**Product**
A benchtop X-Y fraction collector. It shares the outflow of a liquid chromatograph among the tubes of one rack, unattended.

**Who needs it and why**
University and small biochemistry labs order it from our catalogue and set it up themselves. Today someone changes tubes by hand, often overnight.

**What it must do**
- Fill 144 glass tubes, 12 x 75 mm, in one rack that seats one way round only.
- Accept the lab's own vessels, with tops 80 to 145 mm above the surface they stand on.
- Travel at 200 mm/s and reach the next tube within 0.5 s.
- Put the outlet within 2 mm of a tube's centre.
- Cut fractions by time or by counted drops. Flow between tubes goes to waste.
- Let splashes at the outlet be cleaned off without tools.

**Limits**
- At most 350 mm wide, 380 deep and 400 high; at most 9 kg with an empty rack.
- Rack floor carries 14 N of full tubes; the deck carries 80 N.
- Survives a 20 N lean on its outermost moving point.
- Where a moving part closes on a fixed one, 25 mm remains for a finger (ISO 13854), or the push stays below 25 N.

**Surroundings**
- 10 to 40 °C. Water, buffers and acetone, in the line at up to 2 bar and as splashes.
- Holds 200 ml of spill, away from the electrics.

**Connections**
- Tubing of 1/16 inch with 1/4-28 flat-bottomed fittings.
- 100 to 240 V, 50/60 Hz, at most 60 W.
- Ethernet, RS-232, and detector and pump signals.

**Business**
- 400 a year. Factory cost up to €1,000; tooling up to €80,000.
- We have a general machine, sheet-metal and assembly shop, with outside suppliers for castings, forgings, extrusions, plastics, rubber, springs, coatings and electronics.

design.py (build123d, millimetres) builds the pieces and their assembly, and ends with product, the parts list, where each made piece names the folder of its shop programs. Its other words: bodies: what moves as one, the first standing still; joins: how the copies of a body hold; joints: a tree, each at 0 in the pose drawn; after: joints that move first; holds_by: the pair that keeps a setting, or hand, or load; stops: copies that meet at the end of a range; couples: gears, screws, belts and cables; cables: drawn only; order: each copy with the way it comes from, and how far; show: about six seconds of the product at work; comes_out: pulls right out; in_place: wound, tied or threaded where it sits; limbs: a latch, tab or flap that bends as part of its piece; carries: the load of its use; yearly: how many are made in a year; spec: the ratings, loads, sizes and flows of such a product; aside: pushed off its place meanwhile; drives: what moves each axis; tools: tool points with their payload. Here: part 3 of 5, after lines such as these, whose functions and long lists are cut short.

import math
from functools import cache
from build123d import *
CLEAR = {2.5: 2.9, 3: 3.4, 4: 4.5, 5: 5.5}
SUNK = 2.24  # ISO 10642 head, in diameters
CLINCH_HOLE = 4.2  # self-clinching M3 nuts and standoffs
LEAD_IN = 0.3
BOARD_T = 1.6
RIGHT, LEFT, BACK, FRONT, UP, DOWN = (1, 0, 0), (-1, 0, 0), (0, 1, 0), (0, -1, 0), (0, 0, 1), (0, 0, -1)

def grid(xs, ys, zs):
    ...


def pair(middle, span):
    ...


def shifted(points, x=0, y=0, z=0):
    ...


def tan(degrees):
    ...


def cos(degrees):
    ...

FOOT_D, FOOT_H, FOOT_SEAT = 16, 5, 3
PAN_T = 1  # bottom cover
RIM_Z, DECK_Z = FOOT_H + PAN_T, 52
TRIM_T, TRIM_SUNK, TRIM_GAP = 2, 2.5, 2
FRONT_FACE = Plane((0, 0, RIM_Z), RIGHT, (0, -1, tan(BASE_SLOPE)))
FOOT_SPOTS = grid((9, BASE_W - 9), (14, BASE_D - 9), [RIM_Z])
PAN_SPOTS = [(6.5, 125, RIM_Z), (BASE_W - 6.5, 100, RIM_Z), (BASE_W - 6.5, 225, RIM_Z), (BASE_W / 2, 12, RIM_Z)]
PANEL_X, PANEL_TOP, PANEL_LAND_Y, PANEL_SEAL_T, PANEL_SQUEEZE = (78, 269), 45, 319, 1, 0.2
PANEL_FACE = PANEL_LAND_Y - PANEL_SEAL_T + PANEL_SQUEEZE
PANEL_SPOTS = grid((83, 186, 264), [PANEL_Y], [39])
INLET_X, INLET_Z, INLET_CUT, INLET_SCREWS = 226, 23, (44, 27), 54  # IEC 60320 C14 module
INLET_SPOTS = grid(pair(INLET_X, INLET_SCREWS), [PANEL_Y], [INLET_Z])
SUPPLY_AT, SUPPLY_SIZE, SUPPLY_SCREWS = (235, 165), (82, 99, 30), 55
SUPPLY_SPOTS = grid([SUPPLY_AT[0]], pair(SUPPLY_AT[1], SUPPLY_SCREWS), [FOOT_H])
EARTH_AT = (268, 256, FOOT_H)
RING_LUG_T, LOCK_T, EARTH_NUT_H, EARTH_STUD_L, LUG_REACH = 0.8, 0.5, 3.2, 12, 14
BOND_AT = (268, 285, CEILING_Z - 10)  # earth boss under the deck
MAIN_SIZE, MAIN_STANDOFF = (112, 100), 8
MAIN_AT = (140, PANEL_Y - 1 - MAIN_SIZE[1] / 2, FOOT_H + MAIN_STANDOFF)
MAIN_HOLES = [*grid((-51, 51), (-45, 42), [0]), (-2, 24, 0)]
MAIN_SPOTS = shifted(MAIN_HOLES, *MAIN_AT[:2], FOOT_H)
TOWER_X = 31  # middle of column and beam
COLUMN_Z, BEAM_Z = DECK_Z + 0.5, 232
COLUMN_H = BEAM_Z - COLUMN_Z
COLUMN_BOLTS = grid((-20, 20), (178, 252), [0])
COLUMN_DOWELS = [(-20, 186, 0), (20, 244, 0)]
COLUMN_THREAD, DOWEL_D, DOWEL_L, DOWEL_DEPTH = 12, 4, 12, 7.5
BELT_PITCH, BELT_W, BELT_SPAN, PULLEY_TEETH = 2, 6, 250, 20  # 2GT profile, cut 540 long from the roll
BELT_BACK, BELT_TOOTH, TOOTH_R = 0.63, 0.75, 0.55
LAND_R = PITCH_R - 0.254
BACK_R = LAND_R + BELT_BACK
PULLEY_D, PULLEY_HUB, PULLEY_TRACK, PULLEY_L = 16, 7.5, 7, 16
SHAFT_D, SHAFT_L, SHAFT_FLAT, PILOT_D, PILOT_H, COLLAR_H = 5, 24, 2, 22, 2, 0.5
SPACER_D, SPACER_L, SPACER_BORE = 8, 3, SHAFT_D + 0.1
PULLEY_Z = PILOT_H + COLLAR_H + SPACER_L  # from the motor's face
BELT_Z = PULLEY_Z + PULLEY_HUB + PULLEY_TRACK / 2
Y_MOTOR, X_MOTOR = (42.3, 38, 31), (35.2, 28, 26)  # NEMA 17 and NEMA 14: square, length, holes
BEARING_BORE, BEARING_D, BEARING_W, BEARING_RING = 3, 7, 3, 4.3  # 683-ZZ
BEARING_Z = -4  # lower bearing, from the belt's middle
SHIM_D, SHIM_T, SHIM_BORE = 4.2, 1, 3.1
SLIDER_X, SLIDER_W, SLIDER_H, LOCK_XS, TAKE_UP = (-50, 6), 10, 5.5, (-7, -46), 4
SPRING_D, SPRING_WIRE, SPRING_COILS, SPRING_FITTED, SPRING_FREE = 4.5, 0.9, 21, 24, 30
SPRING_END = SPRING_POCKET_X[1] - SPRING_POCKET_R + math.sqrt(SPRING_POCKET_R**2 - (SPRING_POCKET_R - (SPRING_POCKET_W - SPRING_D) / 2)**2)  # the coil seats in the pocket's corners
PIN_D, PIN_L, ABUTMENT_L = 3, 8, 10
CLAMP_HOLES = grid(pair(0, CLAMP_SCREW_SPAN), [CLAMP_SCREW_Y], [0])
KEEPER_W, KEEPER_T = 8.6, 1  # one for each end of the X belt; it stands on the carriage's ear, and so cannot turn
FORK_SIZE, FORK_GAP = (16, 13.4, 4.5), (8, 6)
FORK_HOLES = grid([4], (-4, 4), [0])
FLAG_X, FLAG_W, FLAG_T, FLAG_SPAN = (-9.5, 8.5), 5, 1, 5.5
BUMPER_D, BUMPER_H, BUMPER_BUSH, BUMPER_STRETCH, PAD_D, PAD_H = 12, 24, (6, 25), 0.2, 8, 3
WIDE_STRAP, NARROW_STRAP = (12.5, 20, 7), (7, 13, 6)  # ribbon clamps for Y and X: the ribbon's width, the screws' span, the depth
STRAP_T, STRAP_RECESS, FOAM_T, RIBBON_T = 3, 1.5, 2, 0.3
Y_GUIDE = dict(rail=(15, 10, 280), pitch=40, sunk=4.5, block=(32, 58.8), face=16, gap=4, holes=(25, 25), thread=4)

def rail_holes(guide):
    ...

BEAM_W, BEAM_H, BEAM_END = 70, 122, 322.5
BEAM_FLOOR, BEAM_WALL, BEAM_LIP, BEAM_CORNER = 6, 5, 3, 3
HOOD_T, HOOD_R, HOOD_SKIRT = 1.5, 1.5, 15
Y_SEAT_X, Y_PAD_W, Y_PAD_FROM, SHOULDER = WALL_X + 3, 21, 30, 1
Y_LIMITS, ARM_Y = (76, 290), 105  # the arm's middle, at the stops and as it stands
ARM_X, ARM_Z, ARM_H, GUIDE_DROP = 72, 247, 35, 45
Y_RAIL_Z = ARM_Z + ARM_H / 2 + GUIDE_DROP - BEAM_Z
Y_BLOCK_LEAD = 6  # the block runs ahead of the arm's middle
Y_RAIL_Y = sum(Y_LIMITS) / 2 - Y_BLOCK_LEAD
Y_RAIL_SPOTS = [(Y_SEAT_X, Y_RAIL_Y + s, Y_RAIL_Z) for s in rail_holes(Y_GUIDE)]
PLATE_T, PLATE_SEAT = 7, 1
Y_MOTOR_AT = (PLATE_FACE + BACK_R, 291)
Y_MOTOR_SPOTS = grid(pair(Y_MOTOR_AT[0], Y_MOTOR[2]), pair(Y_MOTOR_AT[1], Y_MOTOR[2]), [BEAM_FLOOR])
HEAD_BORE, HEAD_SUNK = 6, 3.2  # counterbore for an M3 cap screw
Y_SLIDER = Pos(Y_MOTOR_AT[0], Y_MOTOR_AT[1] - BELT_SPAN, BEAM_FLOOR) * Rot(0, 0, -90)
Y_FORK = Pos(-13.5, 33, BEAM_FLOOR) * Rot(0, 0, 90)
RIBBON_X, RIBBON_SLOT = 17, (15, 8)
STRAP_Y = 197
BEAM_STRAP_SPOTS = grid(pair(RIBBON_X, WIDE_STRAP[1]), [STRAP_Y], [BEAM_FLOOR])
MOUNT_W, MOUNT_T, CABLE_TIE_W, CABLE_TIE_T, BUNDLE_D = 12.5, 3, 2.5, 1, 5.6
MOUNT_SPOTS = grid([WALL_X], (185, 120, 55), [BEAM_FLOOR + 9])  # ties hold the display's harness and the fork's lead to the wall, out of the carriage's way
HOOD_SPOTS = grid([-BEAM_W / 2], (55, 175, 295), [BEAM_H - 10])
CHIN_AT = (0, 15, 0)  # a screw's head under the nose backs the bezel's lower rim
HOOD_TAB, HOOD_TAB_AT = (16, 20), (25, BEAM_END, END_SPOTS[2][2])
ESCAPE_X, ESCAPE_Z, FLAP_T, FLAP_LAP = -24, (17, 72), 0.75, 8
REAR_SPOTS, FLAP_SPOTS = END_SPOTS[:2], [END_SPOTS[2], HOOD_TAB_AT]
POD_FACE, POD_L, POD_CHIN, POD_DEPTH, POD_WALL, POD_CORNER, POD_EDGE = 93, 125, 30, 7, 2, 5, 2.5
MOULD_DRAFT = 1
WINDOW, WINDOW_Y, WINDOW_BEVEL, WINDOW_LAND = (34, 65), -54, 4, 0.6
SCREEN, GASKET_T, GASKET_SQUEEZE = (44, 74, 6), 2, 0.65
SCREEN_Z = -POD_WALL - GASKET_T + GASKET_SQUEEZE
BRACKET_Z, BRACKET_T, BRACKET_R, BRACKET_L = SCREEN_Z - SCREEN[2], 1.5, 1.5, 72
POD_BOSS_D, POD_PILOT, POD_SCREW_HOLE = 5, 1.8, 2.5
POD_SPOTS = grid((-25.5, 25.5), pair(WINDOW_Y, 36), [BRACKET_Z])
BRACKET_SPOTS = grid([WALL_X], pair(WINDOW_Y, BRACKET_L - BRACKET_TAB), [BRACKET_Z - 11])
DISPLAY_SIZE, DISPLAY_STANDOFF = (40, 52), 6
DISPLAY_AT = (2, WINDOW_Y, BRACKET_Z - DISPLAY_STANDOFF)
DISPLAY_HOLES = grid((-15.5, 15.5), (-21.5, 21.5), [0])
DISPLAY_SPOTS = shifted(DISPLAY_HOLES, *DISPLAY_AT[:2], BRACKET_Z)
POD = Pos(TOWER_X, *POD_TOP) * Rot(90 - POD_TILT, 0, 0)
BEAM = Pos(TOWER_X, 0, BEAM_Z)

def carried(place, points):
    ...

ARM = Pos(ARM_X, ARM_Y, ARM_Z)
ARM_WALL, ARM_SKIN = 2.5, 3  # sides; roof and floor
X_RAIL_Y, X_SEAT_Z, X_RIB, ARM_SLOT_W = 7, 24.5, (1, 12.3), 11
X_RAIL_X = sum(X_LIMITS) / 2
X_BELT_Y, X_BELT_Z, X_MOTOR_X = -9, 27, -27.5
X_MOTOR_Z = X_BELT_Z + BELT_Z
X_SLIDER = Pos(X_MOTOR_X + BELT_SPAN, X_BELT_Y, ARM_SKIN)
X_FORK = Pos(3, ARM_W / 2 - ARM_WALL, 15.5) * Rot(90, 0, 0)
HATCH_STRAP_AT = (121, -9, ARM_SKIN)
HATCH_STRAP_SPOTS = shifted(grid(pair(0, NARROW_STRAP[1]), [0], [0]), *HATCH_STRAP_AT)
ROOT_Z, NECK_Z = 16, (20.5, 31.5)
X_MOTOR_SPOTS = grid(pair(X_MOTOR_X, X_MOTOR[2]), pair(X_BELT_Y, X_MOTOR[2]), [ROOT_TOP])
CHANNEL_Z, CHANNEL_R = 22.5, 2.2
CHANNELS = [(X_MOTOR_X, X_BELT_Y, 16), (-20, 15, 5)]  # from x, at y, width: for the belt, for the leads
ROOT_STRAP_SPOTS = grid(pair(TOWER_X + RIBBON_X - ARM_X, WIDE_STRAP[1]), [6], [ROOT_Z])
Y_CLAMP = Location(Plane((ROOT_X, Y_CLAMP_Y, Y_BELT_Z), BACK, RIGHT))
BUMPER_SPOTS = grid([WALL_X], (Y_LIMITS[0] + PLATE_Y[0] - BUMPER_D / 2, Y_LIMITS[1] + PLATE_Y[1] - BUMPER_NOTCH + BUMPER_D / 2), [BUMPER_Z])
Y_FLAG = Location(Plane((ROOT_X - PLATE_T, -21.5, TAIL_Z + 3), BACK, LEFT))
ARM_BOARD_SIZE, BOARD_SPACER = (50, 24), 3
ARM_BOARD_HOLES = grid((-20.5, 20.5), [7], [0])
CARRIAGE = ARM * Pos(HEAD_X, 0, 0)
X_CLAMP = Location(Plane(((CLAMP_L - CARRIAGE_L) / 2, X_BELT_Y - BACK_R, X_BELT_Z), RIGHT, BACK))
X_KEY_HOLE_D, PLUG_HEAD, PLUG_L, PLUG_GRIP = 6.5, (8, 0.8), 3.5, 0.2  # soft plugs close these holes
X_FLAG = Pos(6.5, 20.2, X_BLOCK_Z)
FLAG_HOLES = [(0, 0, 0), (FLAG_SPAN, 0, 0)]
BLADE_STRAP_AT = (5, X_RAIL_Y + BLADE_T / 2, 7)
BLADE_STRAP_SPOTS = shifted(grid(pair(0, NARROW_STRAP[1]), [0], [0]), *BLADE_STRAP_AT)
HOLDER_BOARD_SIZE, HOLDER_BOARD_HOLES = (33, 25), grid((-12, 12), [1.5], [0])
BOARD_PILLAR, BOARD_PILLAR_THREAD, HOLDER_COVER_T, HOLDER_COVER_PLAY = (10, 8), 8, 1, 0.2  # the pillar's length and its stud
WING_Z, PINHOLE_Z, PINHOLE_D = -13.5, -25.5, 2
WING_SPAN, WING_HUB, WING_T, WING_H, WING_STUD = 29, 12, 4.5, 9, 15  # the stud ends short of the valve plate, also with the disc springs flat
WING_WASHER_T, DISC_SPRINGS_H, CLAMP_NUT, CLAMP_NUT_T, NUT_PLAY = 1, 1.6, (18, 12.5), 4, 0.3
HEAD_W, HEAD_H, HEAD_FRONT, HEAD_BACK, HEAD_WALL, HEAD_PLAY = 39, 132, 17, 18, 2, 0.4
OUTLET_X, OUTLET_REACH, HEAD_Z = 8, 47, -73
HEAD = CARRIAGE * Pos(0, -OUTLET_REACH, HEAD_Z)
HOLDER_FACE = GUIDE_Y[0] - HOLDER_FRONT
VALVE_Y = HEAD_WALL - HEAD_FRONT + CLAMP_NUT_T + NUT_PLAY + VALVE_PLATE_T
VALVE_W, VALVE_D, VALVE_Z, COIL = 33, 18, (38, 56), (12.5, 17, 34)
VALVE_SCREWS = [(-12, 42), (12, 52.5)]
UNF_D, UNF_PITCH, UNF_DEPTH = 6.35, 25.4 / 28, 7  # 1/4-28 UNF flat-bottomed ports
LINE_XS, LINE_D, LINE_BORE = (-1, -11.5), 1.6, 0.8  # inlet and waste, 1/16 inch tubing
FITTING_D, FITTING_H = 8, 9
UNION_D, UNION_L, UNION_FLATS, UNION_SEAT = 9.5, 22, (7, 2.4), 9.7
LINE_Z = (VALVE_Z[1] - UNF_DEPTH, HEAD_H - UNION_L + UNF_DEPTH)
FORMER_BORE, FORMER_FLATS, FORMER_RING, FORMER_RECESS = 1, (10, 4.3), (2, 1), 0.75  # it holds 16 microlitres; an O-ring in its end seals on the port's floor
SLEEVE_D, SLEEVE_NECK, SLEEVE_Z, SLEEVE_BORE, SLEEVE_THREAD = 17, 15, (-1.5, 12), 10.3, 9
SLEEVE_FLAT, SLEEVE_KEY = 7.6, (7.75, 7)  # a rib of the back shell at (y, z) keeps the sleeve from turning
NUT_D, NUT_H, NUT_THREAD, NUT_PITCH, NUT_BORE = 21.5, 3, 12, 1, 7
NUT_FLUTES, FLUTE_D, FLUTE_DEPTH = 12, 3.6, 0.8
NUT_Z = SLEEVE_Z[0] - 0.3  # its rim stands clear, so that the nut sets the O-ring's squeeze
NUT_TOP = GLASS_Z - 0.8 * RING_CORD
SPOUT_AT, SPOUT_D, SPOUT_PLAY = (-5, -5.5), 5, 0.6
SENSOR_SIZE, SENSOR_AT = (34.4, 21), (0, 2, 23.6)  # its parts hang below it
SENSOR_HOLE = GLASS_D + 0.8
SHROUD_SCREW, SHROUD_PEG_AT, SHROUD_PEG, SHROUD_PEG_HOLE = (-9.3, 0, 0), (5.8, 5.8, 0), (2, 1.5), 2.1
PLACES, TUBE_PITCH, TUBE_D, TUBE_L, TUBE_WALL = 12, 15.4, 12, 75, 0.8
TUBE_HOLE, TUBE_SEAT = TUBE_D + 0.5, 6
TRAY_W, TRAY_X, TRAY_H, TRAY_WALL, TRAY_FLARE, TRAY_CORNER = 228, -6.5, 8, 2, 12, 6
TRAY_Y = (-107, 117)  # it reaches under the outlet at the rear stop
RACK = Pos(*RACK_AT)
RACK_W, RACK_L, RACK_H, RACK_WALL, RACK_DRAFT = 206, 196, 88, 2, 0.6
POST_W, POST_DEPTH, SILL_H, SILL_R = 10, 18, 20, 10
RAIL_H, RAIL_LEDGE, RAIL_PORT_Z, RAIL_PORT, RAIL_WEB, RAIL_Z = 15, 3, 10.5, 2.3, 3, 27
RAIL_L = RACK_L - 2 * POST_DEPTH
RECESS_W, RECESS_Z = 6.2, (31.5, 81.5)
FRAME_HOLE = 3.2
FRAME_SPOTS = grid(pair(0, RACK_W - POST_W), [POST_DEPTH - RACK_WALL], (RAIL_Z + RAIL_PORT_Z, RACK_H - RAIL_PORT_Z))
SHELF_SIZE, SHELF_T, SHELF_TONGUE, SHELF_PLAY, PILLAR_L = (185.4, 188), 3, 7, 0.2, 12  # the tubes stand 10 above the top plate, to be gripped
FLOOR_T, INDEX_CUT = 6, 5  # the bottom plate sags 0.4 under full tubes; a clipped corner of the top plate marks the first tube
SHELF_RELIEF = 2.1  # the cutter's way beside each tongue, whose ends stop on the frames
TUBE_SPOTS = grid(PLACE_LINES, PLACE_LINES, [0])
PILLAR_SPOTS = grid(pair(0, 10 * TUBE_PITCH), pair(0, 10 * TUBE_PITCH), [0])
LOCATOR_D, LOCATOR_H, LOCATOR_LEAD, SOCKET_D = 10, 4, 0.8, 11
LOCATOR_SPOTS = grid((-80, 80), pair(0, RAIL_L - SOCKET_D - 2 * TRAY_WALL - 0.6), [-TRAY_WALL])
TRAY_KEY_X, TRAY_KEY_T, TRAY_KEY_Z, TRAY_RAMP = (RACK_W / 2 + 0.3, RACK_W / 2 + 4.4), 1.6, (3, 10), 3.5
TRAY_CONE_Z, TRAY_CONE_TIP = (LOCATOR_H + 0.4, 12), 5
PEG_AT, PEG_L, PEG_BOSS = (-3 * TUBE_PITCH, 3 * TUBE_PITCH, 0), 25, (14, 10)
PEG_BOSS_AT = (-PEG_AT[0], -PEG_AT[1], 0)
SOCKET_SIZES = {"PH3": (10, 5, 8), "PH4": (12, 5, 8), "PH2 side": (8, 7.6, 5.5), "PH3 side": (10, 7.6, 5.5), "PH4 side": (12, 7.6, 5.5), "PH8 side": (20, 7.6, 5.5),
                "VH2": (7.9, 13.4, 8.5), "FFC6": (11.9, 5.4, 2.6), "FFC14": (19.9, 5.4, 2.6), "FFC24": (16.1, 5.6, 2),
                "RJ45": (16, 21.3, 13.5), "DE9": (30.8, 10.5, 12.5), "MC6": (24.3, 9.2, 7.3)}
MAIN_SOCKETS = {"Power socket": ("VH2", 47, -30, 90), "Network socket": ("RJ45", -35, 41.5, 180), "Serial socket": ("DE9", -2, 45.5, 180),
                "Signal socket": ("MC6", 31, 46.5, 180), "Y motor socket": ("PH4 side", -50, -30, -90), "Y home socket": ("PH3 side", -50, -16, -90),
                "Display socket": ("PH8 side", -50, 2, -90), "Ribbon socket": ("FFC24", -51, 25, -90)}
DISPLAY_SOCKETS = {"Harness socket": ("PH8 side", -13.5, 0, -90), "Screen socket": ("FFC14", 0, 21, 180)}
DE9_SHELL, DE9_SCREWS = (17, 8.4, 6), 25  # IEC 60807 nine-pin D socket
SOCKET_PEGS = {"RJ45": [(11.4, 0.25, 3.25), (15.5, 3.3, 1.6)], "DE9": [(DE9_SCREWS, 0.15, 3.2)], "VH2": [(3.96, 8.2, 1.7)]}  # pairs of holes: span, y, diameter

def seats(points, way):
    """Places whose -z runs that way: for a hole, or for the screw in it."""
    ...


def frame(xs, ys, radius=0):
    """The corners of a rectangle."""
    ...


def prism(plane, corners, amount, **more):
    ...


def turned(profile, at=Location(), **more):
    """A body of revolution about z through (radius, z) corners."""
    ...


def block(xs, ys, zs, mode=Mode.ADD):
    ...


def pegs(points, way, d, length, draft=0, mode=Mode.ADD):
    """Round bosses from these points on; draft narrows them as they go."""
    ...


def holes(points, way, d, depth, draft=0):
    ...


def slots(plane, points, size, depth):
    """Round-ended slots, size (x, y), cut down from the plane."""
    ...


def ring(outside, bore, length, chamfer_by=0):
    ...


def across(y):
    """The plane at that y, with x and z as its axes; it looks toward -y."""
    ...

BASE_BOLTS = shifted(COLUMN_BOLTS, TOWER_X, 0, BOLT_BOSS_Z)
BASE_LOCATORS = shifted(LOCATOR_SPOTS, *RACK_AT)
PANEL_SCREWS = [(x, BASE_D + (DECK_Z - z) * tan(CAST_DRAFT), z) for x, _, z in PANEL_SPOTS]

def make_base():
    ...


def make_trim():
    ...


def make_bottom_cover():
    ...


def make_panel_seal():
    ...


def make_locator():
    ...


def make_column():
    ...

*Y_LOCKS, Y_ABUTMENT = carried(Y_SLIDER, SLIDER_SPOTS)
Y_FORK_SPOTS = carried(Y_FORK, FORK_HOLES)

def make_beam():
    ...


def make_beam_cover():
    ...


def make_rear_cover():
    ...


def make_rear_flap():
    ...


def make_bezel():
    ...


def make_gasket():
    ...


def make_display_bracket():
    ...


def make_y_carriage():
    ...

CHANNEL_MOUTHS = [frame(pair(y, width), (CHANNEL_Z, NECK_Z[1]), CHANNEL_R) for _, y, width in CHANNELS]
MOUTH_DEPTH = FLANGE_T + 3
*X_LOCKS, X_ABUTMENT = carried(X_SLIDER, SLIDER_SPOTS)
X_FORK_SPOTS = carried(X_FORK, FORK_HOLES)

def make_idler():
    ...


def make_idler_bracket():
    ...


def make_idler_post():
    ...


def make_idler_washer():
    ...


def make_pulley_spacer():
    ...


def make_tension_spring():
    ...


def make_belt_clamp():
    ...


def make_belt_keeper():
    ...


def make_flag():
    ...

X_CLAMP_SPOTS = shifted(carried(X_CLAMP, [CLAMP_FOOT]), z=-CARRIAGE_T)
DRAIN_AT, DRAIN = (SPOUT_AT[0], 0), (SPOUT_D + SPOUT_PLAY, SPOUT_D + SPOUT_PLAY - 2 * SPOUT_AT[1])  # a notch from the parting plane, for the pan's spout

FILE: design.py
SLEEVE_GROOVE, SLEEVE_CORE = (0, HEAD_WALL + 0.1), SLEEVE_THREAD + 2 * NUT_PITCH


def make_sleeve():
    (low, top), outside, neck = SLEEVE_Z, SLEEVE_D / 2, SLEEVE_NECK / 2
    with BuildPart() as part:
        turned([(0, low), (outside, low), (outside, SLEEVE_GROOVE[0]), (neck, SLEEVE_GROOVE[0]), (neck, SLEEVE_GROOVE[1]), (outside, SLEEVE_GROOVE[1]), (outside, top), (0, top)])
        holes([(0, 0, low)], UP, SLEEVE_BORE, top - low)
        holes([(0, 0, low)], UP, NUT_THREAD - NUT_PITCH, SLEEVE_CORE)
        holes([(0, 0, low)], UP, NUT_THREAD, SLEEVE_THREAD)
        block(pair(0, SLEEVE_D), (SLEEVE_FLAT, SLEEVE_D), SLEEVE_Z, Mode.SUBTRACT)
    return part.part


def nut_profile():
    under, relief = NUT_Z, NUT_THREAD / 2 - 0.7
    return [(NUT_D / 2 - 0.4, under - NUT_H), (NUT_D / 2, under - NUT_H + 0.4), (NUT_D / 2, under - 0.4), (NUT_D / 2 - 0.4, under), (relief, under), (relief, under + 2), (NUT_THREAD / 2, under + 2),
            (NUT_THREAD / 2, NUT_TOP - 0.6), (NUT_THREAD / 2 - 0.6, NUT_TOP)]


FLUTE_SPOTS = [tuple(place.position) for place in PolarLocations(NUT_D / 2 - FLUTE_DEPTH + FLUTE_D / 2, NUT_FLUTES).locations]


def make_knurled_nut():
    profile = nut_profile()
    with BuildPart() as part:
        turned([(NUT_BORE / 2, profile[0][1]), *profile, (NUT_BORE / 2, NUT_TOP)])
        holes(shifted(FLUTE_SPOTS, z=NUT_Z), DOWN, FLUTE_D, NUT_H)
    return part.part


# ================================================================ tray and rack
@cache
def tray_body(wall=0):
    inset = wall / cos(TRAY_FLARE)
    with BuildPart() as part:
        prism(Plane.XY.offset(TRAY_H - TRAY_WALL), frame(pair(TRAY_X, TRAY_W - 2 * inset), (TRAY_Y[0] + inset, TRAY_Y[1] - inset), TRAY_CORNER - inset), TRAY_H - wall, dir=DOWN, taper=TRAY_FLARE)
        fillet(part.edges().group_by(Axis.Z)[0], 0.5 if wall else 1.5)
    return part.part


@cache
def tray_bosses(wall=0):
    """The cones over the locators and the boss for the rack's peg, or with a wall the room under them."""
    foot, (knee, top), r = -TRAY_WALL - 1 if wall else -1, TRAY_CONE_Z, SOCKET_D / 2 + TRAY_WALL - wall
    with BuildPart() as part:
        for x, y, _ in LOCATOR_SPOTS:
            turned([(0, foot), (r - foot * tan(2), foot), (r - knee * tan(2), knee - 0.3 * wall), (TRAY_CONE_TIP / 2 - 0.55 * wall, top - wall), (0, top - wall)], Pos(x, y, 0))
        pegs(shifted([PEG_BOSS_AT], z=foot), UP, PEG_BOSS[0] - 2 * wall, PEG_BOSS[1] - wall - foot, 2)
    return part.part


def make_tray():
    (near, far), (knee, top), rim = TRAY_KEY_X, TRAY_KEY_Z, TRAY_H - TRAY_WALL
    with BuildPart() as keys:
        for side in (1, -1):
            for y in pair(0, RACK_L - POST_DEPTH):
                prism(Plane.XY, frame(sorted((side * near, side * far)), pair(y, TRAY_KEY_T)), top, taper=MOULD_DRAFT)
            prism(across(RACK_L / 2), [(side * near, knee), (side * (near + TRAY_RAMP), top), (side * near, top)], RACK_L, dir=FRONT, mode=Mode.SUBTRACT)
        add(tray_body() + Pos(0, 0, rim) * Box(2 * TRAY_W, RACK_L, top, align=(Align.CENTER, Align.CENTER, Align.MIN), mode=Mode.PRIVATE), mode=Mode.INTERSECT)
    with BuildPart() as part:
        add(tray_body())
        add(tray_body(TRAY_WALL), mode=Mode.SUBTRACT)
        add(tray_bosses())
        add(tray_bosses(TRAY_WALL), mode=Mode.SUBTRACT)
        add(keys.part)
    return part.part


def frame_outline():
    outside, inside = RACK_W / 2, RACK_W / 2 - POST_W
    half = [(outside, 0, 1), (outside, RACK_H, 1), (inside, RACK_H, 1), (inside, SILL_H, SILL_R)]
    return half + [(-x, z, r) for x, z, r in half[::-1]]


@cache
def frame_body():
    with BuildPart() as part:
        prism(across(POST_DEPTH), frame_outline(), POST_DEPTH, taper=RACK_DRAFT)
    return part.part


@cache
def frame_pockets():
    """What is cored from behind: the sill with the posts' feet, and the posts' heads."""
    outside, inside, foot = RACK_W / 2 - RACK_WALL, RACK_W / 2 - POST_W + RACK_WALL, RECESS_Z[0] - RACK_WALL
    half = [(outside, RACK_WALL, 0.8), (outside, foot, 0.8), (inside, foot, 0.8), (inside, SILL_H - RACK_WALL, SILL_R)]
    with BuildPart() as part:
        prism(across(POST_DEPTH), half + [(-x, z, r) for x, z, r in half[::-1]], POST_DEPTH - RACK_WALL, taper=RACK_DRAFT)
        for x in pair(0, RACK_W - POST_W):
            prism(across(POST_DEPTH), frame(pair(x, POST_W - 2 * RACK_WALL), (RECESS_Z[1] + RACK_WALL, RACK_H + 2), 0.8), POST_DEPTH - RACK_WALL, taper=RACK_DRAFT)
    return part.part


def make_rack_frame():
    with BuildPart() as part:
        add(frame_body())
        add(frame_pockets(), mode=Mode.SUBTRACT)
        for x in pair(0, RACK_W - POST_W):
            prism(Plane.XZ, frame(pair(x, RECESS_W), RECESS_Z, 0.8), POST_DEPTH - RACK_WALL, dir=BACK, taper=RACK_DRAFT, mode=Mode.SUBTRACT)
        holes(FRAME_SPOTS, BACK, FRAME_HOLE, RACK_WALL)
    return part.part


def rail_section():
    """(x, z) with the rack's inside toward -x: a ledge, the plate's groove, and a screw port above it."""
    half, groove, web, port = POST_W / 2, RAIL_LEDGE + SHELF_T + SHELF_PLAY, POST_W / 2 - RAIL_WEB, RAIL_PORT / 2 + 2.2
    return [(-half, 0, 0.5), (half, 0, 0.8), (half, RAIL_H, 0.8), (-port, RAIL_H, 2.5), (-port, groove, 1), (web, groove), (web, RAIL_LEDGE), (-half, RAIL_LEDGE, 0.5)]


def make_rack_rail():
    with BuildPart() as part:
        prism(across(RAIL_L / 2), rail_section(), RAIL_L)
        holes([(0, -RAIL_L / 2, RAIL_PORT_Z)], BACK, RAIL_PORT, RAIL_L)
    return part.part


def shelf_outline(tongues):
    x, y = SHELF_SIZE[0] / 2, SHELF_SIZE[1] / 2
    end, ear = RAIL_L / 2 - SHELF_PLAY, x + 2 * SHELF_RELIEF + 0.2
    rear = [(x + SHELF_TONGUE, end, 0), (ear, end, 0), (ear, end - SHELF_RELIEF - 0.4, SHELF_RELIEF), (x, end - SHELF_RELIEF - 0.4, SHELF_RELIEF)]
    tongue = [(a, -b, r) for a, b, r in rear[::-1]] + rear
    half = [(x, -y, 1.5), *(tongue if tongues else []), (x, y, 1.5)]
    return half + [(-a, -b, r) for a, b, r in half]


def top_outline():
    *corners, (x, y, _) = shelf_outline(False)
    return [*corners, (x, y + INDEX_CUT, 1.5), (x + INDEX_CUT, y, 1.5)]


def guide_plate(corners):
    with BuildPart() as part:
        prism(Plane.XY, corners, SHELF_T)
        holes(TUBE_SPOTS, UP, TUBE_HOLE, SHELF_T)
        holes(PILLAR_SPOTS, UP, CLEAR[3], SHELF_T)
    return part.part


def make_bottom_plate():
    with BuildPart() as part:
        prism(Plane.XY, shelf_outline(True), SHELF_T)
        prism(Plane.XY, shelf_outline(False), FLOOR_T)
        holes(TUBE_SPOTS, UP, TUBE_SEAT, FLOOR_T)
        holes([PEG_AT], UP, CLEAR[3], FLOOR_T)
    return part.part


def make_middle_plate():
    return guide_plate(shelf_outline(True))


def make_top_plate():
    return guide_plate(top_outline())


# ================================================================ boards
MOUNTING_HOLE, BOARD_CORNER = 3.2, 1.5


def bare_board(size, spots, d=MOUNTING_HOLE):
    with BuildPart() as part:
        prism(Plane.XY, frame(pair(0, size[0]), pair(0, size[1]), BOARD_CORNER), BOARD_T)
        holes(spots, UP, d, BOARD_T)
    return part.part


def make_main_board():
    with BuildPart() as part:
        add(bare_board(MAIN_SIZE, MAIN_HOLES))
        for kind, x, y, turn in MAIN_SOCKETS.values():
            for span, behind, d in SOCKET_PEGS.get(kind, []):
                holes(carried(Pos(x, y) * Rot(0, 0, turn), grid(pair(0, span), [behind], [0])), UP, d, BOARD_T)
    return part.part


def make_arm_board():
    return bare_board(ARM_BOARD_SIZE, ARM_BOARD_HOLES)


def make_display_board():
    return bare_board(DISPLAY_SIZE, DISPLAY_HOLES)


def make_holder_board():
    return bare_board(HOLDER_BOARD_SIZE, HOLDER_BOARD_HOLES)


SENSOR_EYE = (OUTLET_X, SENSOR_AT[1], 0)
SENSOR_SCREW, SENSOR_PEG = shifted([SHROUD_SCREW, SHROUD_PEG_AT], *SENSOR_EYE)
SENSOR_NOTCH_AT = (SPOUT_AT[0], SENSOR_SIZE[1] / 2)
SENSOR_NOTCH = (DRAIN[0], DRAIN[0] + SENSOR_SIZE[1] - 2 * (SENSOR_AT[1] - SPOUT_AT[1]))


def make_sensor_board():
    with BuildPart() as part:
        add(bare_board(SENSOR_SIZE, [SENSOR_EYE], SENSOR_HOLE))
        slots(Plane.XY.offset(BOARD_T), [SENSOR_NOTCH_AT], SENSOR_NOTCH, BOARD_T)
        holes([SENSOR_SCREW], UP, POD_SCREW_HOLE, BOARD_T)
        holes([SENSOR_PEG], UP, SHROUD_PEG_HOLE, BOARD_T)
    return part.part


# ================================================================ bought parts
def hex_socket(z, flats, depth):
    with BuildSketch(Plane.XY.offset(z)) as sketch:
        RegularPolygon(flats / 2, 6, major_radius=False)
    extrude(sketch.sketch, -depth, mode=Mode.SUBTRACT)


def shank(d, length):
    tip = 0.12 * d
    return [(0, -length), (d / 2 - tip, -length), (d / 2, tip - length)]


@cache
def cap_screw(d, length):
    head, key = {2.5: (4.5, 2), 3: (5.5, 2.5), 4: (7, 3), 5: (8.5, 4)}[d]
    with BuildPart() as part:
        turned([*shank(d, length), (d / 2, 0), (head / 2, 0), (head / 2, 0.9 * d), (head / 2 - 0.09 * d, d), (0, d)])
        hex_socket(d, key, 0.55 * d)
    return part.part

@cache
def button_screw(d, length):
    head, key = {2.5: (4.7, 1.5), 3: (5.7, 2), 4: (7.6, 2.5)}[d]
    with BuildPart() as part:
        turned([*shank(d, length), (d / 2, 0), (head / 2, 0), (head / 2, 0.08 * d), (head * 0.4, 0.36 * d), (head * 0.22, 0.55 * d), (0, 0.55 * d)])
        hex_socket(0.55 * d, key, 0.33 * d)
    return part.part


@cache
def sunk_screw(d, length, head=None):
    head = head or SUNK * d
    with BuildPart() as part:
        turned([*shank(d, length), (d / 2, (d - head) / 2), (head / 2, 0), (0, 0)])
        hex_socket(0, {3: 2, 4: 2.5, 5: 3}[d], 0.44 * d)
    return part.part


@cache
def tapping_screw(d, length):
    head, high = 1.9 * d, 0.83 * d
    with BuildPart() as part:
        turned([(0, -length), (0.1 * d, -length), (d / 2, 0.8 * d - length), (d / 2, 0), (head / 2, 0), (head / 2, 0.58 * high), (0.33 * head, high), (0, high)])
        for size in ((d, 0.2 * d), (0.2 * d, d)):
            block(pair(0, size[0]), pair(0, size[1]), (0.46 * high, high), Mode.SUBTRACT)
    return part.part


def set_screw(d, length):
    with BuildPart() as part:
        turned([*shank(d, length), (d / 2, 0), (0, 0)])
        hex_socket(0, d / 2, 0.4 * length)
    return part.part


@cache
def dowel(d, length):
    with BuildPart() as part:
        pegs([(0, 0, 0)], UP, d, length)
        chamfer(part.edges().filter_by(GeomType.CIRCLE), d / 10)
    return part.part


@cache
def hexagon(flats, bore, length):
    with BuildPart() as part:
        with BuildSketch():
            RegularPolygon(flats / 2, 6, major_radius=False)
            Circle(bore / 2, mode=Mode.SUBTRACT)
        extrude(amount=length)
    return part.part


@cache
def lathed(*profile):
    with BuildPart() as part:
        turned(profile)
    return part.part


def clinch_nut():
    return lathed((1.5, -0.9), (CLINCH_HOLE / 2, -0.9), (CLINCH_HOLE / 2, 0), (3.15, 0), (3.15, 1.5), (1.5, 1.5))


def rubber_foot():
    return lathed((1.6, 0), (FOOT_D / 2, 0), (FOOT_D / 2, FOOT_H, 0.6), (3.05, FOOT_H), (3.05, FOOT_SEAT), (1.6, FOOT_SEAT))


def blanking_plug():
    stem, (head, high) = (X_KEY_HOLE_D + PLUG_GRIP) / 2, PLUG_HEAD
    return lathed((0, -PLUG_L), (stem - 0.6, -PLUG_L), (stem, -ARM_WALL), (stem, 0), (head / 2, 0), (head / 2, high, 0.6), (0, high))


def o_ring(bore, cord):
    with BuildPart() as part:
        Torus((bore + cord) / 2, cord / 2)
    return part.part


def test_tube():
    outside, inside = TUBE_D / 2, TUBE_D / 2 - TUBE_WALL
    with BuildPart() as part:
        with BuildSketch(Plane.XZ):
            with BuildLine():
                RadiusArc((0, 0), (outside, outside), -outside)
                Polyline((outside, outside), (outside, TUBE_L), (inside, TUBE_L), (inside, outside))
                RadiusArc((inside, outside), (0, TUBE_WALL), inside)
                Line((0, TUBE_WALL), (0, 0))
            make_face()
        revolve(axis=Axis.Z)
    return part.part


def motor_holes(motor):
    return grid(pair(0, motor[2]), pair(0, motor[2]), [0])


def stepper(motor):
    """The stator with its end bells; the face is z = 0 and the shaft points up."""
    square, length, _ = motor
    with BuildPart() as part:
        for zs, corner in (((-7, 0), 3), ((7 - length, -7), 5.5), ((-length, 7 - length), 3)):
            with BuildSketch(Plane.XY.offset(zs[0])) as sketch:
                Rectangle(square, square)
                chamfer(sketch.vertices(), corner)
            extrude(amount=zs[1] - zs[0])
        pegs([(0, 0, 0)], UP, PILOT_D, PILOT_H)
        holes([(0, 0, PILOT_H)], DOWN, SPACER_D + 0.1, length)
        holes([(0, 0, -6)], DOWN, square / 2 + 0.2, length - 12)
        holes(motor_holes(motor), DOWN, 3, 4.5)
    return part.part


def rotor(motor):
    square, length, _ = motor
    with BuildPart() as part:
        pegs([(0, 0, PILOT_H + COLLAR_H)], DOWN, SPACER_D, length)
        pegs([(0, 0, -6.05)], DOWN, square / 2, length - 12.1)
        turned([(0, 0), (SHAFT_D / 2, 0), (SHAFT_D / 2, SHAFT_L - LEAD_IN), (SHAFT_D / 2 - LEAD_IN, SHAFT_L), (0, SHAFT_L)])
        block((SHAFT_FLAT, SHAFT_D), pair(0, SHAFT_D), (PULLEY_Z, SHAFT_L), Mode.SUBTRACT)
    return part.part


TOOTH_CENTRE = LAND_R - BELT_TOOTH + TOOTH_R


def pulley():
    with BuildPart() as part:
        pegs([(0, 0, 0)], UP, PULLEY_D, PULLEY_HUB)
        with BuildSketch(Plane.XY.offset(PULLEY_HUB)):
            Circle(LAND_R)
            with PolarLocations(TOOTH_CENTRE, PULLEY_TEETH):
                Circle(TOOTH_R + 0.06, mode=Mode.SUBTRACT)
        extrude(amount=PULLEY_TRACK)
        pegs([(0, 0, PULLEY_L)], DOWN, PULLEY_D, PULLEY_L - PULLEY_HUB - PULLEY_TRACK)
        holes([(0, 0, 0)], UP, SHAFT_D, PULLEY_L)
        holes([(0, 0, PULLEY_HUB / 2)], RIGHT, 3, PULLEY_D)
    return part.part


def belt():
    """Round the pulley at the origin and the idler at +x."""
    step = 360 / PULLEY_TEETH
    teeth = [(x, side * TOOTH_CENTRE) for x in range(0, BELT_SPAN + 1, BELT_PITCH) for side in (1, -1)]
    teeth += [(x + way * TOOTH_CENTRE * cos(90 - k * step), TOOTH_CENTRE * cos(k * step)) for x, way in ((0, -1), (BELT_SPAN, 1)) for k in range(1, PULLEY_TEETH // 2)]
    with BuildPart() as part:
        with BuildSketch():
            with Locations((BELT_SPAN / 2, 0)):
                SlotCenterToCenter(BELT_SPAN, 2 * BACK_R)
                SlotCenterToCenter(BELT_SPAN, 2 * LAND_R, mode=Mode.SUBTRACT)
            with Locations(*teeth):
                Circle(TOOTH_R)
        extrude(amount=BELT_W / 2, both=True)
    return part.part


def rail_section_of(guide, play=0):
    half, high = guide["rail"][0] / 2 + play, guide["rail"][1] + play
    groove = 0.72 * guide["rail"][1]
    side = [(half, -play), (half, groove - 0.9 + play), (half - 0.8, groove - 0.3 + play), (half - 0.8, groove + 0.3 - play), (half, groove + 0.9 - play), (half, high)]
    return side + [(-y, z) for y, z in side[::-1]]


def guide_rail(guide):
    """Along x about its middle, lying on z = 0."""
    _, high, length = guide["rail"]
    with BuildPart() as part:
        prism(Plane.YZ.offset(-length / 2), rail_section_of(guide), length)
        holes(grid(rail_holes(guide), [0], [high]), DOWN, 3.5, high)
        holes(grid(rail_holes(guide), [0], [high]), DOWN, HEAD_BORE, guide["sunk"])
    return part.part


def block_holes(guide):
    return grid(pair(0, guide["holes"][0]), pair(0, guide["holes"][1]), [guide["face"]])


def guide_block(guide):
    width, length = guide["block"]
    with BuildPart() as part:
        block(pair(0, 0.7 * length), pair(0, width), (guide["gap"], guide["face"]))
        block(pair(0, length), pair(0, width - 0.6), (guide["gap"], guide["face"] - 0.3))  # end caps and wipers
        prism(Plane.YZ.offset(-length), rail_section_of(guide, 0.03), 2 * length, mode=Mode.SUBTRACT)
        holes(block_holes(guide), DOWN, 3, guide["thread"])
    return part.part


def home_fork():
    length, width, high = FORK_SIZE
    with BuildPart() as part:
        block((0, length), pair(0, width), (0, high))
        block((length - FORK_GAP[0], length), pair(0, FORK_GAP[1]), (0, high), Mode.SUBTRACT)
        holes(FORK_HOLES, UP, 3, high)
    return part.part


def ribbon_strap(width, span, depth):
    with BuildPart() as part:
        prism(Plane.XY, frame(pair(0, span + depth), pair(0, depth), 2), STRAP_T)
        block(pair(0, width + 0.5), pair(0, depth), (0, STRAP_RECESS), Mode.SUBTRACT)
        holes(grid(pair(0, span), [0], [0]), UP, CLEAR[3], STRAP_T)
    return part.part


def strap_pad(width, _, depth):
    """The foam in a ribbon clamp's recess, drawn free: on the ribbon it is squeezed to 1.2."""
    with BuildPart() as part:
        block(pair(0, width), pair(0, depth), (STRAP_RECESS - FOAM_T, STRAP_RECESS))
    return part.part


def tie_mount():
    """An adhesive mount, with its tie closed round a bundle that runs along y."""
    with BuildPart() as part:
        block((0, MOUNT_T), pair(0, MOUNT_W), pair(0, MOUNT_W))
        middle = [(MOUNT_T + BUNDLE_D / 2, -CABLE_TIE_W / 2, 0)]
        pegs(middle, BACK, BUNDLE_D + 2 * CABLE_TIE_T, CABLE_TIE_W)
        holes(middle, BACK, BUNDLE_D, CABLE_TIE_W)
    return part.part


def board_pillar():
    length, stud = BOARD_PILLAR
    with BuildPart() as part:
        add(hexagon(5.5, 3, length))
        turned([*shank(3, stud), (1.5, 0), (2, 0), (2, length - 7), (0, length - 7)])
    return part.part


def lead_bush():
    """Sleeving that lines the leads' way through the arm's root."""
    _, y, width = CHANNELS[1]
    with BuildPart() as part:
        prism(Plane.YZ, CHANNEL_MOUTHS[1], -MOUTH_DEPTH)
        prism(Plane.YZ, frame(pair(y, width - 1), (CHANNEL_Z + 0.5, NECK_Z[1] - 0.5), CHANNEL_R - 0.5), -MOUTH_DEPTH, mode=Mode.SUBTRACT)
    return part.part


def power_supply():
    width, length, high = SUPPLY_SIZE
    with BuildPart() as part:
        block(pair(0, width), pair(0, length), (0, high))
        block((2 - width / 2, width / 2 - 2), (length / 2 - 14, length / 2), (18, high), Mode.SUBTRACT)  # the terminals stand on this step
        holes(grid(range(-30, 31, 10), range(-40, 31, 10), [high]), DOWN, 5, 1)
        holes(grid([0], pair(0, SUPPLY_SCREWS), [0]), UP, 3, 5)
    return part.part


def mains_inlet():
    """The flange lies on z = 0 and the filter reaches down; C14 mouth, fuse drawer and rocker."""
    with BuildPart() as part:
        prism(Plane.XY, frame(pair(0, INLET_SCREWS + 8), pair(0, INLET_CUT[1] + 4), 3), 2)
        prism(Plane.XY, frame(pair(0, INLET_CUT[0] - 0.4), pair(0, INLET_CUT[1] - 0.4), 1), -45)
        prism(Plane.XY.offset(2), [(-20, -12), (-9, -12), (-4, -7), (-4, 7), (-9, 12), (-20, 12)], -17, mode=Mode.SUBTRACT)
        for x, y in ((-14, -7), (-14, 7), (-10, 0)):
            block(pair(x, 4), pair(y, 2), (-15, -2))
        block((-2, 6), pair(0, 22), (2, 2.8))
        block((9, 20), pair(0, 17), (2, 4))
        holes(grid(pair(0, INLET_SCREWS), [0], [0]), UP, CLEAR[3], 2)
    return part.part


def ring_lug():
    with BuildPart() as part:
        pegs([(0, 0, 0)], UP, 8, RING_LUG_T)
        block((0, 9), pair(0, 4), (0, RING_LUG_T))
        block((7, LUG_REACH), pair(0, 4), (0, 3))
        holes([(0, 0, 0)], UP, 4.3, RING_LUG_T)
    return part.part


def touch_screen():
    with BuildPart() as part:
        block(pair(0, SCREEN[0]), pair(0, SCREEN[1]), (-SCREEN[2], 0))
    return part.part


@cache
def socket(kind):
    """A board's socket, standing on z = 0; the harness sockets are drawn with their keyed plugs in."""
    width, depth, high = SOCKET_SIZES[kind]
    with BuildPart() as part:
        block(pair(0, width), pair(0, depth), (0, high))
        if kind == "RJ45":
            block(pair(0, 11.8), (-depth / 2, 4), (2, 9), Mode.SUBTRACT)
            block(pair(0, 6), (-depth / 2, 4), (9, 12), Mode.SUBTRACT)
        elif kind == "DE9":
            (low, top), half = pair(high / 2, DE9_SHELL[1]), DE9_SHELL[0] / 2
            prism(across(-depth / 2), [(1.5 - half, low, 2), (half - 1.5, low, 2), (half, top, 2), (-half, top, 2)], DE9_SHELL[2])
            pegs(grid(pair(0, DE9_SCREWS), [-depth / 2], [high / 2]), FRONT, 5, 5)
            holes([(2.77 * k / 2, -depth / 2 - DE9_SHELL[2], high / 2 + (1.42 if k % 2 == 0 else -1.42)) for k in range(-4, 5)], BACK, 1.1, 5)
        elif kind == "MC6":
            block(pair(0, width - 1.6), (-depth / 2, 2), (1, high - 1), Mode.SUBTRACT)
        else:
            block(pair(0, width / 3), (-depth / 2, 1 - depth / 2), (high - 0.8, high), Mode.SUBTRACT)
    return part.part


def valve():
    """Drawn switched to collect: the inlet is open to the outlet below, and shut from the waste port."""
    (low, top), gallery = VALVE_Z, sum(VALVE_Z) / 2
    with BuildPart() as part:
        block(pair(0, VALVE_W), (VALVE_Y, VALVE_Y + VALVE_D), VALVE_Z)
        block((VALVE_W / 2 - COIL[0], VALVE_W / 2), pair(0, COIL[1]), (top, top + COIL[2]))
        holes(grid(LINE_XS, [0], [top]), DOWN, UNF_D, UNF_DEPTH)
        holes([(OUTLET_X, 0, low)], UP, UNF_D, UNF_DEPTH)
        holes(grid(LINE_XS, [0], [top]), DOWN, FORMER_BORE, top - gallery + 0.5)
        holes([(OUTLET_X, 0, low)], UP, FORMER_BORE, gallery - low + 0.5)
        holes([(LINE_XS[0], 0, gallery)], RIGHT, FORMER_BORE - 0.2, OUTLET_X - LINE_XS[0])
        holes([(LINE_XS[1], 0, gallery)], RIGHT, FORMER_BORE - 0.2, 8)
        holes([(x, VALVE_Y, z) for x, z in VALVE_SCREWS], BACK, CLEAR[2.5], VALVE_D)
    return part.part


def fitting():
    """A flangeless nut with its ferrule; z = 0 bears on the port's floor."""
    head = UNF_DEPTH + 1
    return lathed((LINE_D / 2, 0), (UNF_D / 2 - 0.5, 0), (UNF_D / 2, 0.5), (UNF_D / 2, head), (FITTING_D / 2, head), (FITTING_D / 2, head + FITTING_H), (LINE_D / 2, head + FITTING_H))


def union():
    half = [(LINE_BORE / 2, UNION_L / 2 - UNF_DEPTH), (UNF_D / 2, UNION_L / 2 - UNF_DEPTH), (UNF_D / 2, UNION_L / 2), (UNION_D / 2, UNION_L / 2)]
    with BuildPart() as part:
        turned([*half, *[(r, -z) for r, z in half[::-1]]])
        for side in (1, -1):
            block(pair(0, UNION_D), sorted((side * UNION_FLATS[0] / 2, side * UNION_D)), pair(0, UNION_FLATS[1]), Mode.SUBTRACT)
    return part.part


def wing_screw():
    with BuildPart() as part:
        turned([*shank(4, WING_STUD), (2, 0), (WING_HUB / 2, 0), (WING_HUB / 2, WING_H, 1.5), (0, WING_H)])
        prism(across(WING_T / 2), [(-WING_HUB / 2, 1.5), (WING_HUB / 2, 1.5), (WING_SPAN / 2, 4, 2), (WING_SPAN / 2, WING_H + 1, 2), (WING_HUB / 3, WING_H - 0.5), (-WING_HUB / 3, WING_H - 0.5),
                                   (-WING_SPAN / 2, WING_H + 1, 2), (-WING_SPAN / 2, 4, 2)], WING_T)
    return part.part


# ================================================================ assembly
def at(place, points, way, piece):
    return [place * seat * piece for seat in seats(points, way)]


def on_board(place, sockets, name):
    kind, x, y, turn = sockets[name]
    return place * Pos(x, y, BOARD_T) * Rot(0, 0, turn) * socket(kind)


HERE = Location()
COLUMN = Pos(TOWER_X, 0, COLUMN_Z)
MAIN = Pos(*MAIN_AT)
# The inlet's earth lies under a nut of its own; over it lie the lugs for supply and base, and the fourth is on the base.
UPPER_LUG_Z = RIM_Z + RING_LUG_T + LOCK_T + EARTH_NUT_H
LUGS = [*(Location(Plane((*EARTH_AT[:2], z), way, UP)) for z, way in ((RIM_Z, LEFT), (UPPER_LUG_Z, FRONT), (UPPER_LUG_Z + RING_LUG_T, BACK))), Location(Plane(BOND_AT, FRONT, DOWN))]
REAR_FLAP = BEAM * Location(across(BEAM_END + HOOD_T + FLAP_T))
DISPLAY = POD * Pos(*DISPLAY_AT) * Rot(180, 0, 0)
SENSOR = HEAD * Pos(*SENSOR_AT) * Rot(180, 0, 0)
SHROUD = SENSOR * Pos(*SENSOR_EYE[:2], BOARD_T)
OUTLET = HEAD * Pos(OUTLET_X, 0, 0)
Y_RAIL = BEAM * Location(Plane((Y_SEAT_X, Y_RAIL_Y, Y_RAIL_Z), BACK, RIGHT))
X_RAIL = ARM * Location(Plane((X_RAIL_X, X_RAIL_Y, X_SEAT_Z), RIGHT, DOWN))
MOTORS = [BEAM * Pos(*Y_MOTOR_AT, 0) * Rot(0, 0, -90), ARM * Pos(X_MOTOR_X, X_BELT_Y, X_MOTOR_Z) * Rot(180, 0, 0)]
SLIDERS = [BEAM * Y_SLIDER, ARM * X_SLIDER]
IDLERS = [SLIDERS[0] * Pos(0, 0, BELT_Z - BEAM_FLOOR), SLIDERS[1] * Pos(0, 0, X_BELT_Z - ARM_SKIN)]
BEARINGS = [idler * Pos(0, 0, BEARING_Z + k * BEARING_W) for idler in IDLERS for k in (0, 1)]
AXLE_Z = BEARING_Z + 2 * BEARING_W + SHIM_T
WIDE_STRAPS = [BEAM * Pos(RIBBON_X, STRAP_Y, BEAM_FLOOR), ARM * Pos(TOWER_X + RIBBON_X - ARM_X, *ROOT_STRAP_SPOTS[0][1:]) * Rot(180, 0, 0)]
NARROW_STRAPS = [CARRIAGE * Location(Plane(BLADE_STRAP_AT, RIGHT, BACK)), ARM * Pos(*HATCH_STRAP_AT)]
WING = CARRIAGE * Pos(0, HOLDER_FACE - WING_WASHER_T - DISC_SPRINGS_H, WING_Z) * Rot(90, 0, 0)
FRAMES = [RACK * Rot(0, 0, turn) * Pos(0, -RACK_L / 2, 0) for turn in (0, 180)]
RAILS = [RACK * Rot(0, 0, turn) * Pos((RACK_W - POST_W) / 2, 0, z) * Rot(flip, 0, 0) for z, flip in ((RAIL_Z, 0), (RACK_H, 180)) for turn in (0, 180)]

if __name__ == "__main__":
    m3x6, m3x8, m3x10, m3x12 = (button_screw(3, length) for length in (6, 8, 10, 12))
    foot, bumper, pad = rubber_foot(), ring(BUMPER_D, BUMPER_BUSH[0] - BUMPER_STRETCH, BUMPER_H), lathed((0, 0), (PAD_D / 2, 0), (PAD_D / 2 - 0.65, -PAD_H), (0, -PAD_H))
    slider, idler, idler_washer, spring, spacer = make_idler_bracket(), make_idler(), make_idler_washer(), make_tension_spring(), make_pulley_spacer()
    toothed_pulley, toothed_belt, clamp, flag, fork, lug = pulley(), belt(), make_belt_clamp(), make_flag(), home_fork(), ring_lug()
    strap, strap_foam, narrow_strap, narrow_foam = ribbon_strap(*WIDE_STRAP), strap_pad(*WIDE_STRAP), ribbon_strap(*NARROW_STRAP), strap_pad(*NARROW_STRAP)
    inner_ring, outer_ring = ring(BEARING_RING, BEARING_BORE, BEARING_W), ring(BEARING_D, BEARING_RING + 0.1, BEARING_W, 0.15)
    rack_frame, rack_rail, tube, line = make_rack_frame(), make_rack_rail(), test_tube(), ring(LINE_D, LINE_BORE, LINE_Z[1] - LINE_Z[0])
    grub, pin, keeper = set_screw(3, 5), dowel(PIN_D, PIN_L), make_belt_keeper()
    assembly = Compound(children=[
        HERE * make_base(),  # Base-1
        Location(FRONT_FACE.offset(-TRIM_SUNK)) * make_trim(),  # Trim-1
        HERE * make_bottom_cover(),  # Bottom cover-1
        *at(HERE, shifted(PAN_SPOTS, z=-PAN_T), UP, m3x8),  # Bottom screw
        Location(across(PANEL_FACE + PANEL_SEAL_T)) * make_panel_seal(),  # Panel seal-1
        *at(HERE, PANEL_SPOTS, BACK, clinch_nut()),  # Panel nut
        *at(HERE, PANEL_SCREWS, FRONT, sunk_screw(3, 8)),  # Panel screw
        *at(HERE, shifted(FOOT_SPOTS, z=-PAN_T), UP, foot),  # Foot
        *at(HERE, shifted(FOOT_SPOTS, z=-PAN_T - FOOT_SEAT), UP, m3x12),  # Foot screw
        *at(HERE, BASE_LOCATORS, DOWN, make_locator()),  # Locator
        *at(HERE, shifted(BASE_LOCATORS, z=LOCATOR_H), DOWN, sunk_screw(3, 10)),  # Locator screw
        Pos(*SUPPLY_AT, RIM_Z) * power_supply(),  # Power supply-1
        *at(HERE, SUPPLY_SPOTS, UP, button_screw(3, 5)),  # Supply screw
        Location(Plane((INLET_X, PANEL_FACE, INLET_Z), RIGHT, BACK)) * mains_inlet(),  # Mains inlet-1
        *at(HERE, INLET_SPOTS, BACK, clinch_nut()),  # Inlet nut
        *at(HERE, shifted(INLET_SPOTS, y=PAN_T + 2), FRONT, m3x6),  # Inlet screw
        Pos(*EARTH_AT) * lathed((0, 0), (2, 0), (2, EARTH_STUD_L - 0.5), (1.55, EARTH_STUD_L), (0, EARTH_STUD_L)),  # Earth stud-1
        *[place * lug for place in LUGS],  # Earth lug
        *[LUGS[k] * Pos(0, 0, RING_LUG_T) * ring(8, 4.3, LOCK_T) for k in (0, 2, 3)],  # Lock washer
        *[LUGS[k] * Pos(0, 0, RING_LUG_T + LOCK_T) * hexagon(7, 4, EARTH_NUT_H) for k in (0, 2)],  # Earth nut
        *at(HERE, shifted([BOND_AT], z=-RING_LUG_T - LOCK_T), UP, button_screw(4, 8)),  # Earth screw
        *at(HERE, MAIN_SPOTS, DOWN, ring(CLINCH_HOLE, 3, MAIN_STANDOFF)),  # Main standoff
        MAIN * make_main_board(),  # Main board-1
        *at(MAIN, shifted(MAIN_HOLES, z=BOARD_T), DOWN, m3x6),  # Main board screw
        on_board(MAIN, MAIN_SOCKETS, "Power socket"),  # Power socket-1
        on_board(MAIN, MAIN_SOCKETS, "Network socket"),  # Network socket-1
        on_board(MAIN, MAIN_SOCKETS, "Serial socket"),  # Serial socket-1
        on_board(MAIN, MAIN_SOCKETS, "Signal socket"),  # Signal socket-1
        on_board(MAIN, MAIN_SOCKETS, "Y motor socket"),  # Y motor socket-1
        on_board(MAIN, MAIN_SOCKETS, "Y home socket"),  # Y home socket-1
        on_board(MAIN, MAIN_SOCKETS, "Display socket"),  # Display socket-1
        on_board(MAIN, MAIN_SOCKETS, "Ribbon socket"),  # Ribbon socket-1
        COLUMN * make_column(),  # Column-1
        *at(COLUMN, [(x, y, z - DOWEL_L / 2) for z in (0, COLUMN_H) for x, y, _ in COLUMN_DOWELS], DOWN, dowel(DOWEL_D, DOWEL_L)),  # Column dowel
        *at(HERE, BASE_BOLTS, UP, cap_screw(5, 20)),  # Column bolt
        BEAM * make_beam(),  # Beam-1
        *at(BEAM, shifted(COLUMN_BOLTS, z=BEAM_FLOOR), DOWN, sunk_screw(5, 16)),  # Beam bolt
        *[BEAM * Pos(*point) * tie_mount() for point in MOUNT_SPOTS],  # Cable tie mount
        BEAM * make_beam_cover(),  # Beam cover-1
        *at(BEAM, shifted([HOOD_TAB_AT], y=-HOOD_T), BACK, clinch_nut()),  # Cover nut
        *at(BEAM, HOOD_SPOTS, RIGHT, m3x6),  # Cover screw
        BEAM * make_rear_cover(),  # Rear cover-1
        REAR_FLAP * make_rear_flap(),  # Rear flap-1
        *at(BEAM, shifted(REAR_SPOTS, y=HOOD_T) + shifted(FLAP_SPOTS, y=HOOD_T + FLAP_T), FRONT, m3x8),  # Rear screw
        POD * make_bezel(),  # Bezel-1
        POD * Pos(0, WINDOW_Y, -POD_WALL - GASKET_T) * make_gasket(),  # Gasket-1
        POD * Pos(0, WINDOW_Y, SCREEN_Z) * touch_screen(),  # Touch screen-1
        POD * make_display_bracket(),  # Display bracket-1
        *at(POD, shifted(POD_SPOTS, z=-BRACKET_T), UP, tapping_screw(2.2, 6.5)),  # Bezel screw
        *at(POD, shifted(BRACKET_SPOTS, x=BRACKET_T), LEFT, m3x6),  # Pod screw
        *at(BEAM, [CHIN_AT], UP, cap_screw(4, 6)),  # Chin screw
        *at(POD, DISPLAY_SPOTS, UP, ring(CLINCH_HOLE, 3, DISPLAY_STANDOFF)),  # Display standoff
        DISPLAY * make_display_board(),  # Display board-1
        *at(DISPLAY, shifted(DISPLAY_HOLES, z=BOARD_T), DOWN, m3x6),  # Display board screw
        on_board(DISPLAY, DISPLAY_SOCKETS, "Harness socket"),  # Harness socket-1
        on_board(DISPLAY, DISPLAY_SOCKETS, "Screen socket"),  # Screen socket-1
        Y_RAIL * guide_rail(Y_GUIDE),  # Y rail-1
        Y_RAIL * Pos(ARM_Y - Y_BLOCK_LEAD - Y_RAIL_Y, 0, 0) * guide_block(Y_GUIDE),  # Y block-1
        *at(BEAM, shifted(Y_RAIL_SPOTS, x=Y_GUIDE["rail"][1] - Y_GUIDE["sunk"]), LEFT, cap_screw(3, 10)),  # Y rail screw
        *at(BEAM, BUMPER_SPOTS, LEFT, bumper),  # Bumper
        *at(BEAM, BUMPER_SPOTS, LEFT, ring(BUMPER_BUSH[0], 3.2, BUMPER_BUSH[1])),  # Bumper bush
        *at(BEAM, shifted(BUMPER_SPOTS, x=BUMPER_BUSH[1]), LEFT, button_screw(3, 30)),  # Bumper screw
        MOTORS[0] * stepper(Y_MOTOR),  # Y motor-1
        MOTORS[0] * rotor(Y_MOTOR),  # Y rotor-1
        *at(BEAM, Y_MOTOR_SPOTS, DOWN, sunk_screw(3, 10)),  # Y motor screw
        MOTORS[1] * stepper(X_MOTOR),  # X motor-1
        MOTORS[1] * rotor(X_MOTOR),  # X rotor-1
        *at(ARM, X_MOTOR_SPOTS, UP, button_screw(3, 5)),  # X motor screw
        *[motor * Pos(0, 0, PILOT_H + COLLAR_H) * spacer for motor in MOTORS],  # Pulley spacer
        *[motor * Pos(0, 0, PULLEY_Z) * toothed_pulley for motor in MOTORS],  # Pulley
        *[motor * Pos(SHAFT_FLAT + 5, 0, PULLEY_Z + PULLEY_HUB / 2) * Rot(0, 90, 0) * grub for motor in MOTORS],  # Grub screw
        *[motor * Pos(0, 0, BELT_Z) * toothed_belt for motor in MOTORS],  # Belt
        *[place * slider for place in SLIDERS],  # Idler bracket
        *[place * Pos(SPRING_END - SPRING_FITTED, 0, SPRING_D / 2) * Rot(0, 90, 0) * spring for place in SLIDERS],  # Tension spring
        *at(BEAM, shifted([Y_ABUTMENT], z=SPRING_D - ABUTMENT_L), DOWN, dowel(PIN_D, ABUTMENT_L)),  # Spring pin
        *at(ARM, shifted([X_ABUTMENT], z=-ARM_SKIN), UP, m3x8),  # Spring screw
        *at(BEAM, shifted(Y_LOCKS, z=-BEAM_FLOOR), UP, m3x10),  # Y lock screw
        *at(ARM, shifted(X_LOCKS, z=-ARM_SKIN), UP, m3x8),  # X lock screw
        *[place * idler for place in IDLERS],  # Idler
        *[place * inner_ring for place in BEARINGS],  # Inner ring
        *[place * outer_ring for place in BEARINGS],  # Outer ring
        *[place * Pos(0, 0, z - SHIM_T) * idler_washer for place in IDLERS for z in (BEARING_Z, AXLE_Z)],  # Idler washer
        SLIDERS[1] * Pos(0, 0, SLIDER_H) * make_idler_post(),  # Idler post-1
        IDLERS[0] * Pos(0, 0, AXLE_Z) * m3x12,  # Y axle screw-1
        IDLERS[1] * Pos(0, 0, AXLE_Z) * button_screw(3, 25),  # X axle screw-1
        *[place * fork for place in (BEAM * Y_FORK, ARM * X_FORK)],  # Home fork
        *at(BEAM, shifted(Y_FORK_SPOTS, z=-BEAM_FLOOR), UP, m3x10),  # Y fork screw
        *at(ARM, shifted(X_FORK_SPOTS, y=ARM_WALL), FRONT, m3x6),  # X fork screw
        *[place * flag for place in (ARM * Y_FLAG, CARRIAGE * X_FLAG)],  # Flag
        *[place * Pos(x, 0, FLAG_T) * button_screw(2.5, 5) for place in (ARM * Y_FLAG, CARRIAGE * X_FLAG) for x, _, _ in FLAG_HOLES],  # Flag screw
        *[place * clamp for place in (ARM * Y_CLAMP, CARRIAGE * X_CLAMP)],  # Belt clamp
        *[CARRIAGE * X_CLAMP * Pos(x, 0, 0) * keeper for x, _, _ in CLAMP_HOLES],  # Belt keeper
        *at(ARM * Y_CLAMP, shifted(CLAMP_HOLES, z=-PLATE_T), UP, m3x12),  # Y clamp screw
        *at(CARRIAGE * X_CLAMP, shifted(CLAMP_HOLES, z=-KEEPER_T), UP, m3x6),  # X clamp screw
        *at(CARRIAGE, X_CLAMP_SPOTS, UP, sunk_screw(3, 10)),  # Ear screw
        *[place * strap for place in WIDE_STRAPS],  # Ribbon clamp

        *[place * strap_foam for place in WIDE_STRAPS],  # Ribbon pad
        *[place * narrow_strap for place in NARROW_STRAPS],  # Narrow clamp
        *[place * narrow_foam for place in NARROW_STRAPS],  # Narrow pad
        *at(CARRIAGE, shifted(BLADE_STRAP_SPOTS, y=STRAP_T), FRONT, m3x8),  # Blade screw
        *at(ARM, shifted(HATCH_STRAP_SPOTS, z=STRAP_T), DOWN, m3x6),  # Narrow screw
        *at(BEAM, shifted(BEAM_STRAP_SPOTS, z=STRAP_T), DOWN, m3x8),  # Ribbon screw
        *at(ARM, shifted(ROOT_STRAP_SPOTS, z=-STRAP_T), UP, m3x8),  # Ribbon screw
        ARM * make_y_carriage(),  # Y carriage-1
